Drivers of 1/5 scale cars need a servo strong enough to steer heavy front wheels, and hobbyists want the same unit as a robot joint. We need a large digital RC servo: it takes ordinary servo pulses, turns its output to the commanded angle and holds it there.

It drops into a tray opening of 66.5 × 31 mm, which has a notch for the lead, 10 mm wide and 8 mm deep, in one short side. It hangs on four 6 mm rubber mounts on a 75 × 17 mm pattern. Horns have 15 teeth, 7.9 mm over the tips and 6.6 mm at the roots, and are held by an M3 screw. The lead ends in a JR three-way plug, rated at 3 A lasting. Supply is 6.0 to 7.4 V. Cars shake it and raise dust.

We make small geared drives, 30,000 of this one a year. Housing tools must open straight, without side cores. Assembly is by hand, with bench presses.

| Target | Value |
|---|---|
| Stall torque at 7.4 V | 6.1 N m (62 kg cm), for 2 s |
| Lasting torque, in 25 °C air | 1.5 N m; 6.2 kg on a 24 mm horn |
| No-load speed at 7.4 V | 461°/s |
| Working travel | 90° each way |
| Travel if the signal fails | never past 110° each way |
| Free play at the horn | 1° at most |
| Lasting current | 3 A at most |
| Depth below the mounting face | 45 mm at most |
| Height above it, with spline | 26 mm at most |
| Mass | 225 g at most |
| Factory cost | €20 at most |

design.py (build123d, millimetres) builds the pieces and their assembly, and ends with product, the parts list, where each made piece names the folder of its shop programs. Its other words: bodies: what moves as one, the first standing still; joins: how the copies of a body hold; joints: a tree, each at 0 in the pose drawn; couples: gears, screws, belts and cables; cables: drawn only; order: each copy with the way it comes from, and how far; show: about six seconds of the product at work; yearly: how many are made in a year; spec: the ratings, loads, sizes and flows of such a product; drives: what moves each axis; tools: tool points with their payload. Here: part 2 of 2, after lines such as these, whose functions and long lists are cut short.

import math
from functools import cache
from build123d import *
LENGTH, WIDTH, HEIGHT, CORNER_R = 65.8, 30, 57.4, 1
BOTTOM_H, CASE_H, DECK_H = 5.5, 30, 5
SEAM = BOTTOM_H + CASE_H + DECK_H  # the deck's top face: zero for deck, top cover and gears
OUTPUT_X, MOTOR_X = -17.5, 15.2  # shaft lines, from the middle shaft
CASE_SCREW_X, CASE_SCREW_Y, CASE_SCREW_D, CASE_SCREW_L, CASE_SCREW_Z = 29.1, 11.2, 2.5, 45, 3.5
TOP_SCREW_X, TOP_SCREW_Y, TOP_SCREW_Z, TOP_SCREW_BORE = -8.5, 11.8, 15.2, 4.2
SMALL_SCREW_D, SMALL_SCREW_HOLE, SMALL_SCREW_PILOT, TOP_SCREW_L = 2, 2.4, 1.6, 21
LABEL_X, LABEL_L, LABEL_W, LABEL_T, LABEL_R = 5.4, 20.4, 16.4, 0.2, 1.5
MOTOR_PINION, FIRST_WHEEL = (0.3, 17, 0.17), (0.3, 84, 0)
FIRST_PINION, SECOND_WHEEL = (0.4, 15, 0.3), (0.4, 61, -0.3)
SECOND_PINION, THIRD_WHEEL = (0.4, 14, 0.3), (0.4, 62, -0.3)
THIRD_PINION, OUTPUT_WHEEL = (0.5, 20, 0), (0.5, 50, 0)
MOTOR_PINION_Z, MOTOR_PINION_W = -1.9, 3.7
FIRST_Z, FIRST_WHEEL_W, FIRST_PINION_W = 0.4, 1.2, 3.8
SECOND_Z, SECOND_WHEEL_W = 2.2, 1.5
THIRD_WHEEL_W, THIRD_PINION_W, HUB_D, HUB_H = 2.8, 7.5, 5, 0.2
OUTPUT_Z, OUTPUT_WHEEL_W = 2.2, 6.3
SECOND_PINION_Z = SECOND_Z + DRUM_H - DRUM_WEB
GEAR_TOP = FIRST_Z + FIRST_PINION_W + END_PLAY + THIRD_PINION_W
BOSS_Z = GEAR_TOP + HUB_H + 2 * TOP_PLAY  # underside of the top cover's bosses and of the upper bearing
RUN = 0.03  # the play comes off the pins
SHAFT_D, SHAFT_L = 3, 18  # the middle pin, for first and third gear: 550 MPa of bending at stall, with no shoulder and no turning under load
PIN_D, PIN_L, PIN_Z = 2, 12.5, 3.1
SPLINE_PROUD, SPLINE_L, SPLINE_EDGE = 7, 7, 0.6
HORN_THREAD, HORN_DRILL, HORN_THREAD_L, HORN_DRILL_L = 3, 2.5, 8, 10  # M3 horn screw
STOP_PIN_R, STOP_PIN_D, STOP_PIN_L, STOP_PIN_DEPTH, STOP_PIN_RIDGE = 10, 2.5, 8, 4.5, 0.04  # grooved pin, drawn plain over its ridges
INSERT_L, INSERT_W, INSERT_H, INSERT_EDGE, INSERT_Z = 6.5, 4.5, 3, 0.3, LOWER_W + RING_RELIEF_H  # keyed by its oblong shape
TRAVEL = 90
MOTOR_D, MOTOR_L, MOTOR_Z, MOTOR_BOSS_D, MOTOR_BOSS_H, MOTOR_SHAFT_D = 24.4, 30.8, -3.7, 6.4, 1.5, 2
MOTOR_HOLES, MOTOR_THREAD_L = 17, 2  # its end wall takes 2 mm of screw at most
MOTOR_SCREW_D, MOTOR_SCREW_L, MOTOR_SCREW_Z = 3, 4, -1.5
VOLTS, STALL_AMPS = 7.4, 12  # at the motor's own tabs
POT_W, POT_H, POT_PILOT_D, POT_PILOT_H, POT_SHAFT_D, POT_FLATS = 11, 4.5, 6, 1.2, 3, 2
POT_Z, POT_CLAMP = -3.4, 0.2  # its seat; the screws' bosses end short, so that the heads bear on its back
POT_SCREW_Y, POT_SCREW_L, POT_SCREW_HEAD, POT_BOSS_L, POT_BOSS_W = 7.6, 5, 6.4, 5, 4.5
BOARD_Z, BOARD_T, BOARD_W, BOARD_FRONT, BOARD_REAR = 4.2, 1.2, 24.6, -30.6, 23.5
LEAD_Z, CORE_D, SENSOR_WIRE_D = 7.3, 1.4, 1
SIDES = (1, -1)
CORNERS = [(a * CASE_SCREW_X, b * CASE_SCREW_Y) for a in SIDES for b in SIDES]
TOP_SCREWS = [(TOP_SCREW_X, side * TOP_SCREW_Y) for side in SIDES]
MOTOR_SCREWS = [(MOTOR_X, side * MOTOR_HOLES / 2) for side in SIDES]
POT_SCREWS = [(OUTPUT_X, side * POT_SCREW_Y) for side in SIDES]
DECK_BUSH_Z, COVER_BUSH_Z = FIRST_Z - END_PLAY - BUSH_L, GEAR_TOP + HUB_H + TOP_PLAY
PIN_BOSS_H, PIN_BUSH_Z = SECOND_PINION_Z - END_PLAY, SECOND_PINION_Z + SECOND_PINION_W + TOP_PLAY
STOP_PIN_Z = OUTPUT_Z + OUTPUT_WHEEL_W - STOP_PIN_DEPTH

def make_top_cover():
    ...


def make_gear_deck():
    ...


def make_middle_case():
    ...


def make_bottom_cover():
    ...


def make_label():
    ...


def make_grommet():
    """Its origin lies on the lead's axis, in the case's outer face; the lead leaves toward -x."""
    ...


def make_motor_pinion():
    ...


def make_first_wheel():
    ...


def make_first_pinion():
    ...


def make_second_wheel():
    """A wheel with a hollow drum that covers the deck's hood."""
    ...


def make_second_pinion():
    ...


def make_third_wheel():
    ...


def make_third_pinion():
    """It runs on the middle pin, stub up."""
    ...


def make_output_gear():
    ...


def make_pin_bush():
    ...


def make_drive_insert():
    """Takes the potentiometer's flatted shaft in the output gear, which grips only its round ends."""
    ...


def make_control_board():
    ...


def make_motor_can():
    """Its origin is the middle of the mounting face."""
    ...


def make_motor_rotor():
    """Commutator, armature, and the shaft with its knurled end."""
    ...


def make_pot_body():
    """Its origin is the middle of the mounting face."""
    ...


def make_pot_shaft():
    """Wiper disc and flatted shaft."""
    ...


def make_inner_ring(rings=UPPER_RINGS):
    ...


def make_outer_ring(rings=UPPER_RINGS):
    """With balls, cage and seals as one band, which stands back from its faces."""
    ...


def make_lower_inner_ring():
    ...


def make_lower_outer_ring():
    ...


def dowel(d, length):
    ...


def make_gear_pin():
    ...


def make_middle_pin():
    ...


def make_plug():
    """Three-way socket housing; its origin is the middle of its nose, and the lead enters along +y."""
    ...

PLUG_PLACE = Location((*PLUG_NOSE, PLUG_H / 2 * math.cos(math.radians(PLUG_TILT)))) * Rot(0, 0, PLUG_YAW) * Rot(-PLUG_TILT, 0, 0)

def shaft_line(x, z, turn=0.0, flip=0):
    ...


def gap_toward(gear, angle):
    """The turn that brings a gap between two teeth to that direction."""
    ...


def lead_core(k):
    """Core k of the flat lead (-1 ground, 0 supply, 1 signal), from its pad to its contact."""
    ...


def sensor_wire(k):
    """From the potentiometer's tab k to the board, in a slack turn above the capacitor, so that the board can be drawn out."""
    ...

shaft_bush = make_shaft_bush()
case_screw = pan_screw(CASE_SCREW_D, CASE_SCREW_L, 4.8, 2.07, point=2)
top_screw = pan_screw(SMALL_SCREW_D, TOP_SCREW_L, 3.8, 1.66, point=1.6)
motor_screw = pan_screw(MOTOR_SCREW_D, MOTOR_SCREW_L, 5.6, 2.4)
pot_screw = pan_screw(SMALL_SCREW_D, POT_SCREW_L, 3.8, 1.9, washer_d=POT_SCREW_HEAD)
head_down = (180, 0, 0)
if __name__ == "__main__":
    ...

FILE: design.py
    assembly = Compound(children=[
        Location((0, 0, SEAM)) * make_gear_deck(),  # Gear deck-1
        Location((0, 0, SEAM)) * make_top_cover(),  # Top cover-1
        Location((0, 0, BOTTOM_H)) * make_middle_case(),  # Middle case-1
        Location((0, 0, 0)) * make_bottom_cover(),  # Bottom cover-1
        Location((LABEL_X, 0, HEIGHT - LABEL_T)) * make_label(),  # Label-1
        Location((-LENGTH / 2, 0, LEAD_Z)) * make_grommet(),  # Grommet-1
        Location((0, 0, BOARD_Z)) * make_control_board(),  # Control board-1
        PLUG_PLACE * make_plug(),  # Plug-1
        shaft_line(MOTOR_X, MOTOR_Z) * make_motor_can(),  # Motor can-1
        shaft_line(MOTOR_X, MOTOR_Z) * make_motor_rotor(),  # Motor rotor-1
        shaft_line(MOTOR_X, MOTOR_PINION_Z, gap_toward(MOTOR_PINION, 180)) * make_motor_pinion(),  # Motor pinion-1
        shaft_line(0, FIRST_Z) * make_first_wheel(),  # First wheel-1
        shaft_line(0, FIRST_Z) * make_first_pinion(),  # First pinion-1
        shaft_line(MOTOR_X, SECOND_Z, gap_toward(SECOND_WHEEL, 180)) * make_second_wheel(),  # Second wheel-1
        shaft_line(MOTOR_X, SECOND_PINION_Z, gap_toward(SECOND_PINION, 180)) * make_second_pinion(),  # Second pinion-1
        shaft_line(0, GEAR_TOP - THIRD_WHEEL_W) * make_third_wheel(),  # Third wheel-1
        shaft_line(0, GEAR_TOP + HUB_H, gap_toward(THIRD_PINION, 180), flip=180) * make_third_pinion(),  # Third pinion-1
        shaft_line(OUTPUT_X, OUTPUT_Z) * make_output_gear(),  # Output gear-1
        shaft_line(OUTPUT_X - STOP_PIN_R, STOP_PIN_Z) * dowel(STOP_PIN_D + 2 * STOP_PIN_RIDGE, STOP_PIN_L),  # Stop pin-1
        shaft_line(OUTPUT_X, OUTPUT_Z + INSERT_Z) * make_drive_insert(),  # Drive insert-1
        shaft_line(MOTOR_X, PIN_Z) * make_gear_pin(),  # Gear pin-1
        shaft_line(0, DECK_BUSH_Z) * make_middle_pin(),  # Middle pin-1
        *[shaft_line(0, z) * shaft_bush for z in (DECK_BUSH_Z, COVER_BUSH_Z)],  # Shaft bush
        shaft_line(MOTOR_X, PIN_BUSH_Z) * make_pin_bush(),  # Pin bush-1
        shaft_line(OUTPUT_X, BOSS_Z) * make_inner_ring(),  # Bearing inner ring-1
        shaft_line(OUTPUT_X, BOSS_Z) * make_outer_ring(),  # Bearing outer ring-1
        shaft_line(OUTPUT_X, OUTPUT_Z) * make_lower_inner_ring(),  # Lower bearing inner ring-1
        shaft_line(OUTPUT_X, OUTPUT_Z) * make_lower_outer_ring(),  # Lower bearing outer ring-1
        shaft_line(OUTPUT_X, POT_Z) * make_pot_body(),  # Potentiometer body-1
        shaft_line(OUTPUT_X, POT_Z) * make_pot_shaft(),  # Potentiometer shaft-1
        *[Location((x, y, SEAM + POT_Z - POT_H), head_down) * pot_screw for x, y in POT_SCREWS],  # Potentiometer screw
        *[Location((x, y, SEAM + MOTOR_SCREW_Z)) * motor_screw for x, y in MOTOR_SCREWS],  # Motor screw
        *[Location((x, y, SEAM + TOP_SCREW_Z)) * top_screw for x, y in TOP_SCREWS],  # Top screw
        *[Location((x, y, CASE_SCREW_Z), head_down) * case_screw for x, y in CORNERS],  # Case screw
    ])


def made(folder, material, finish):
    return {"folder": folder, "material": material, "finish": finish}


def hinge(name, body, x, **more):
    return {"name": name, "type": "hinge", "on": "case", "moves": body, "at": [x, 0, SEAM], "axis": [0, 0, 1], **more}


def mesh(follows, drive, pinion, wheel, between):
    return {"follows": follows, "drive": drive, "ratio": -wheel[1] / pinion[1], "between": between}


def put(copies, way, travel):
    return {"put": copies, "from": [0, 0, way], "travel": travel}


NYLON, HOUSING_BLACK, GEAR_STEEL = "PA6-GF30", "#363636 plastic", "case-hardening steel 16MnCr5"
MOTOR = f"370 brushed iron-core motor, {VOLTS} V, 17600 rpm, 47 mN m and {STALL_AMPS} A at stall, knurled 2 mm shaft"
POT = "rotary potentiometer 5k linear, 11 mm, 220 degrees, flatted shaft"
# At stall the last mesh puts 400 N on the lower bearing and 120 N on the upper; a horn of 25 mm adds up to 180 and 420 N, or 45 and 105 N at the lasting torque.
BEARING = "ball bearing MR128-2RS 8x12x3.5"  # static rating 270 N; a slowly rocking bearing may take twice that for moments
LOWER_BEARING = "ball bearing 688 open 8x16x4"  # static rating 590 N

product = {
    "name": "Giant-scale digital servo, 62 kg cm",
    "yearly": 30000,
    "pieces": {
        "Top cover": made("top_cover", NYLON, HOUSING_BLACK),
        "Gear deck": made("gear_deck", NYLON, HOUSING_BLACK),
        "Middle case": made("middle_case", "aluminium 6063-T6", "#ffc21e anodised"),
        "Bottom cover": made("bottom_cover", NYLON, HOUSING_BLACK),
        "Label": made("label", "PET", "#f0481e plastic"),
        "Grommet": made("grommet", "rubber NBR", "black rubber"),
        "Control board": made("control_board", "FR4", "#c8321e plastic"),
        "Motor pinion": made("motor_pinion", "brass C360", "brass"),
        "First wheel": made("first_wheel", "alloy steel 42CrMo4", "steel"),
        "First pinion": made("first_pinion", GEAR_STEEL, "blackened steel"),
        "Second wheel": made("second_wheel", GEAR_STEEL, "blackened steel"),
        "Second pinion": made("second_pinion", GEAR_STEEL, "blackened steel"),
        "Third wheel": made("third_wheel", GEAR_STEEL, "blackened steel"),
        "Third pinion": made("third_pinion", GEAR_STEEL, "blackened steel"),
        "Output gear": made("output_gear", GEAR_STEEL, "steel"),
        "Drive insert": made("drive_insert", "acetal (POM)", "black plastic"),
        "Shaft bush": made("shaft_bush", "brass C360", "brass"),
        "Pin bush": made("pin_bush", "brass C360", "brass"),
        "Motor can": {
            "bought": MOTOR, "material": "steel", "finish": "zinc steel", "grams": 35,
            "threads": [{"male": False, "d": MOTOR_SCREW_D, "pitch": 0.5, "from": [0, side * MOTOR_HOLES / 2, 0], "to": [0, side * MOTOR_HOLES / 2, -MOTOR_THREAD_L]} for side in SIDES],
        },
        "Motor rotor": {"bought": MOTOR, "material": "steel", "finish": "steel", "grams": 18},
        "Potentiometer body": {"bought": POT, "material": "PBT-GF30", "finish": "black plastic", "grams": 1.2},
        "Potentiometer shaft": {"bought": POT, "material": "acetal (POM)", "finish": "black plastic", "grams": 0.3},
        "Bearing inner ring": {"bought": BEARING, "material": "bearing steel 100Cr6", "finish": "steel", "grams": 0.4},
        "Bearing outer ring": {"bought": BEARING, "material": "bearing steel 100Cr6", "finish": "steel", "grams": 0.7},
        "Lower bearing inner ring": {"bought": LOWER_BEARING, "material": "bearing steel 100Cr6", "finish": "steel", "grams": 0.9},
        "Lower bearing outer ring": {"bought": LOWER_BEARING, "material": "bearing steel 100Cr6", "finish": "steel", "grams": 2.2},
        "Plug": {"bought": "JR servo plug, 3 crimped sockets at 2.54 mm", "material": "PA6", "finish": "#3c4240 plastic", "grams": 0.6},
        "Gear pin": {"bought": f"hardened and ground pin {PIN_D - RUN:g}x{PIN_L}, one end knurled", "material": "bearing steel 100Cr6", "finish": "steel", "grams": 0.3},
        "Middle pin": {"bought": f"hardened and ground pin {SHAFT_D - RUN:g}x{SHAFT_L}, one end knurled", "material": "bearing steel 100Cr6", "finish": "steel", "grams": 1},
        "Stop pin": {"bought": f"grooved pin DIN 1473 {STOP_PIN_D}x{STOP_PIN_L}, hardened to 45 HRC", "material": "alloy steel 42CrMo4", "finish": "steel", "grams": 0.3},
        "Case screw": {"bought": f"TAPPING {CASE_SCREW_D}x{CASE_SCREW_L}"},
        "Top screw": {"bought": f"TAPPING {SMALL_SCREW_D}x{TOP_SCREW_L}", "finish": "blackened steel"},
        "Motor screw": {"bought": f"ISO7045 M{MOTOR_SCREW_D}x{MOTOR_SCREW_L}"},  # bought with a thread-locking patch
        "Potentiometer screw": {
            "bought": f"washer-head screw for plastics {SMALL_SCREW_D}x{POT_SCREW_L}", "material": "steel", "finish": "nickel", "grams": 0.3,
            "threads": [{"male": True, "d": SMALL_SCREW_D, "pitch": -0.8, "from": [0, 0, 0], "to": [0, 0, -POT_SCREW_L]}],
        },
    },
    "bodies": {
        "case": ["Gear deck-1"],
        "output": ["Output gear-1", "Stop pin-1", "Drive insert-1", "Potentiometer shaft-1", "Lower bearing outer ring-1", "Bearing inner ring-1"],
        "third gear": ["Third pinion-1", "Third wheel-1"],
        "second gear": ["Second pinion-1", "Second wheel-1"],
        "first gear": ["First pinion-1", "First wheel-1"],
        "rotor": ["Motor rotor-1", "Motor pinion-1"],
    },
    "joins": [
        ["Motor pinion-1", "Motor rotor-1", "press"],
        ["First pinion-1", "First wheel-1", "press"],
        ["Second pinion-1", "Second wheel-1", "press"],
        ["Third pinion-1", "Third wheel-1", "press"],
        ["Stop pin-1", "Output gear-1", "press"],
        ["Drive insert-1", "Output gear-1", "press"],
        ["Lower bearing outer ring-1", "Output gear-1", "press"],
        ["Bearing inner ring-1", "Output gear-1", "press"],
        ["Shaft bush-1", "Gear deck-1", "press"],
        ["Middle pin-1", "Shaft bush-1", "press"],
        ["Gear pin-1", "Gear deck-1", "press"],
        ["Shaft bush-2", "Top cover-1", "press"],
        ["Pin bush-1", "Top cover-1", "press"],
        ["Control board-1", "Motor can-1", "solder"],
        ["Label-1", "Top cover-1", "glue"],
    ],
    "joints": [
        hinge("output", "output", OUTPUT_X, range=[-TRAVEL, TRAVEL]),
        hinge("third gear", "third gear", 0),
        hinge("second gear", "second gear", MOTOR_X),
        hinge("first gear", "first gear", 0),
        hinge("rotor", "rotor", MOTOR_X),
    ],
    "couples": [
        mesh("third gear", "output", THIRD_PINION, OUTPUT_WHEEL, ["Third pinion-1", "Output gear-1"]),
        mesh("second gear", "third gear", SECOND_PINION, THIRD_WHEEL, ["Second pinion-1", "Third wheel-1"]),
        mesh("first gear", "second gear", FIRST_PINION, SECOND_WHEEL, ["First pinion-1", "Second wheel-1"]),
        mesh("rotor", "first gear", MOTOR_PINION, FIRST_WHEEL, ["Motor pinion-1", "First wheel-1"]),
    ],
    # Stall: 7.4 V on 0.62 ohm of motor and 0.08 of plug, lead, bridge and shunt is 10.6 A and 41 mN m; x 222.5 x 0.7 = 6.4 N m, of which 6.1 are promised, for 2 seconds.
    # Lasting: a quarter of stall, 1.5 N m, takes 2.7 A and makes 4.5 W in the winding; at 14 K/W through can, cradle and case, with the copper hot, it reaches 110 C in a room of 25.
    # Idle: 17100 rpm against the gears' drag, / 222.5 = 461 degrees a second.
    "drives": [{"joint": "output", "by": ["Motor can-1", "Motor rotor-1"], "rated": 1.5, "peak": 6.1, "speed": 461, "brake": False}],
    "tools": [{"on": "Output gear-1", "at": [OUTPUT_X, 0, HEIGHT + SPLINE_PROUD], "payload_kg": 6.2}],  # on a horn of 24 mm, 1.46 N m; set on the bare spline
    # Supply rail: 6 to 7.4 V from the receiver, by the red and brown cores to J1; 0.4 A idle, 2.7 A lasting (the plug bears 3), 10.6 A for a moment at stall.
    # Logic rail: 5 V, 15 mA, from regulator U2, for controller U1, the potentiometer and the thermistor.
    # Motor: bridge of Q1 and Q2 (high sides, 3 milliohm, driven by Q3 and Q4) and Q5 and Q6 (low sides, 8 milliohm); its two tabs are soldered into the board at M1, with C7 across them.
    # Protection: shunt R8 feeds the controller's comparator, which chops at 11 A; after 2 seconds of stall, or when thermistor R11 at the motor's tab reads 80 C, the current is cut back.
    # Potentiometer: black, red and white wires to the pads RV1; the wiper goes to the controller's converter. Neutral and both ends of travel are calibrated at the final test.
    # Command: pulses of 650 to 2350 microseconds, 2 to 8.4 V high, by the orange core to transistor Q7. There is no brake, fan, fuse or stop button: the supply is cut outside.
    "cables": [
        *[{"d": CORE_D, "finish": finish, "through": lead_core(k)} for k, finish in ((-1, "#8a4a3c plastic"), (0, "#e8342a plastic"), (1, "#ff8c1e plastic"))],
        *[{"d": SENSOR_WIRE_D, "finish": f"{colour} plastic", "through": sensor_wire(k)} for k, colour in enumerate(("black", "red", "white"))],
    ],
    "order": [
        put(["Gear deck-1"], 1, 20),
        put(["Shaft bush-1", "Gear pin-1"], 1, 15),
        put(["Middle pin-1"], 1, 15),
        put(["Potentiometer body-1", "Potentiometer shaft-1"], -1, 25),
        put(["Potentiometer screw-1", "Potentiometer screw-2"], -1, 15),
        {"group": "motor", "steps": [{"put": ["Motor can-1", "Motor rotor-1"]}, put(["Motor pinion-1"], 1, 10)]},
        put(["@motor"], -1, 20),
        put(["Motor screw-1", "Motor screw-2"], 1, 15),
        put(["Middle case-1"], -1, 40),  # this joint and those of both covers get a film of sealing compound first
        put(["Grommet-1"], -1, 10),
        put(["Control board-1"], -1, 10),
        {"put": ["Plug-1"], "from": [-1, 0, 0], "travel": 10},  # it comes crimped on the lead, which is drawn through the grommet and soldered first
        {"group": "first gear", "steps": [{"put": ["First wheel-1"]}, put(["First pinion-1"], 1, 10)]},
        put(["@first gear"], 1, 20),
        {"group": "second gear", "steps": [{"put": ["Second wheel-1"]}, put(["Second pinion-1"], 1, 10)]},
        put(["@second gear"], 1, 20),
        {"group": "output gear", "steps": [
            {"put": ["Output gear-1"]},
            put(["Stop pin-1"], 1, 20),
            put(["Drive insert-1"], -1, 10),
            put(["Bearing inner ring-1", "Bearing outer ring-1"], 1, 15),  # by its inner ring, with the wheel on the anvil
            put(["Lower bearing inner ring-1", "Lower bearing outer ring-1"], -1, 10),
        ]},
        {"group": "third gear", "steps": [{"put": ["Third pinion-1"]}, put(["Third wheel-1"], 1, 10)]},
        # Both go in together, the third wheel between the output wheel and its upper bearing, and the stop pin toward the lead.
        # The potentiometer's flats, in view on the post, are first turned along the case.
        {"group": "last stage", "steps": [{"put": ["@output gear"]}, {"put": ["@third gear"], "from": [1, 0, 0], "travel": 15}]},
        put(["@last stage"], 1, 20),  # the four meshes and both pins are greased
        {"group": "top cover", "steps": [{"put": ["Top cover-1"]}, put(["Shaft bush-2", "Pin bush-1"], -1, 20)]},
        put(["@top cover"], 1, 30),
        put(["Top screw-1", "Top screw-2"], 1, 30),
        put(["Bottom cover-1"], -1, 15),
        put([f"Case screw-{n}" for n in (1, 2, 3, 4)], -1, 50),
        put(["Label-1"], 1, 10),
    ],
    "show": [
        {"move": {"output": TRAVEL}, "seconds": 1.2},
        {"move": {"output": -TRAVEL}, "seconds": 2},
        {"move": {"output": TRAVEL / 3}, "seconds": 1.2},
        {"move": {"output": -TRAVEL / 3}, "seconds": 0.8},
        {"move": {"output": 0}, "seconds": 0.8},
    ],
    "spec": {
        "grams": 200,
        "volts": VOLTS,
        "watts": 20,  # at the lasting torque
        "mates": [["Output gear-1", f"M{HORN_THREAD}"]],
        "loads": [{"joint": "output", "newton_metres": 6.1}],
    },
}
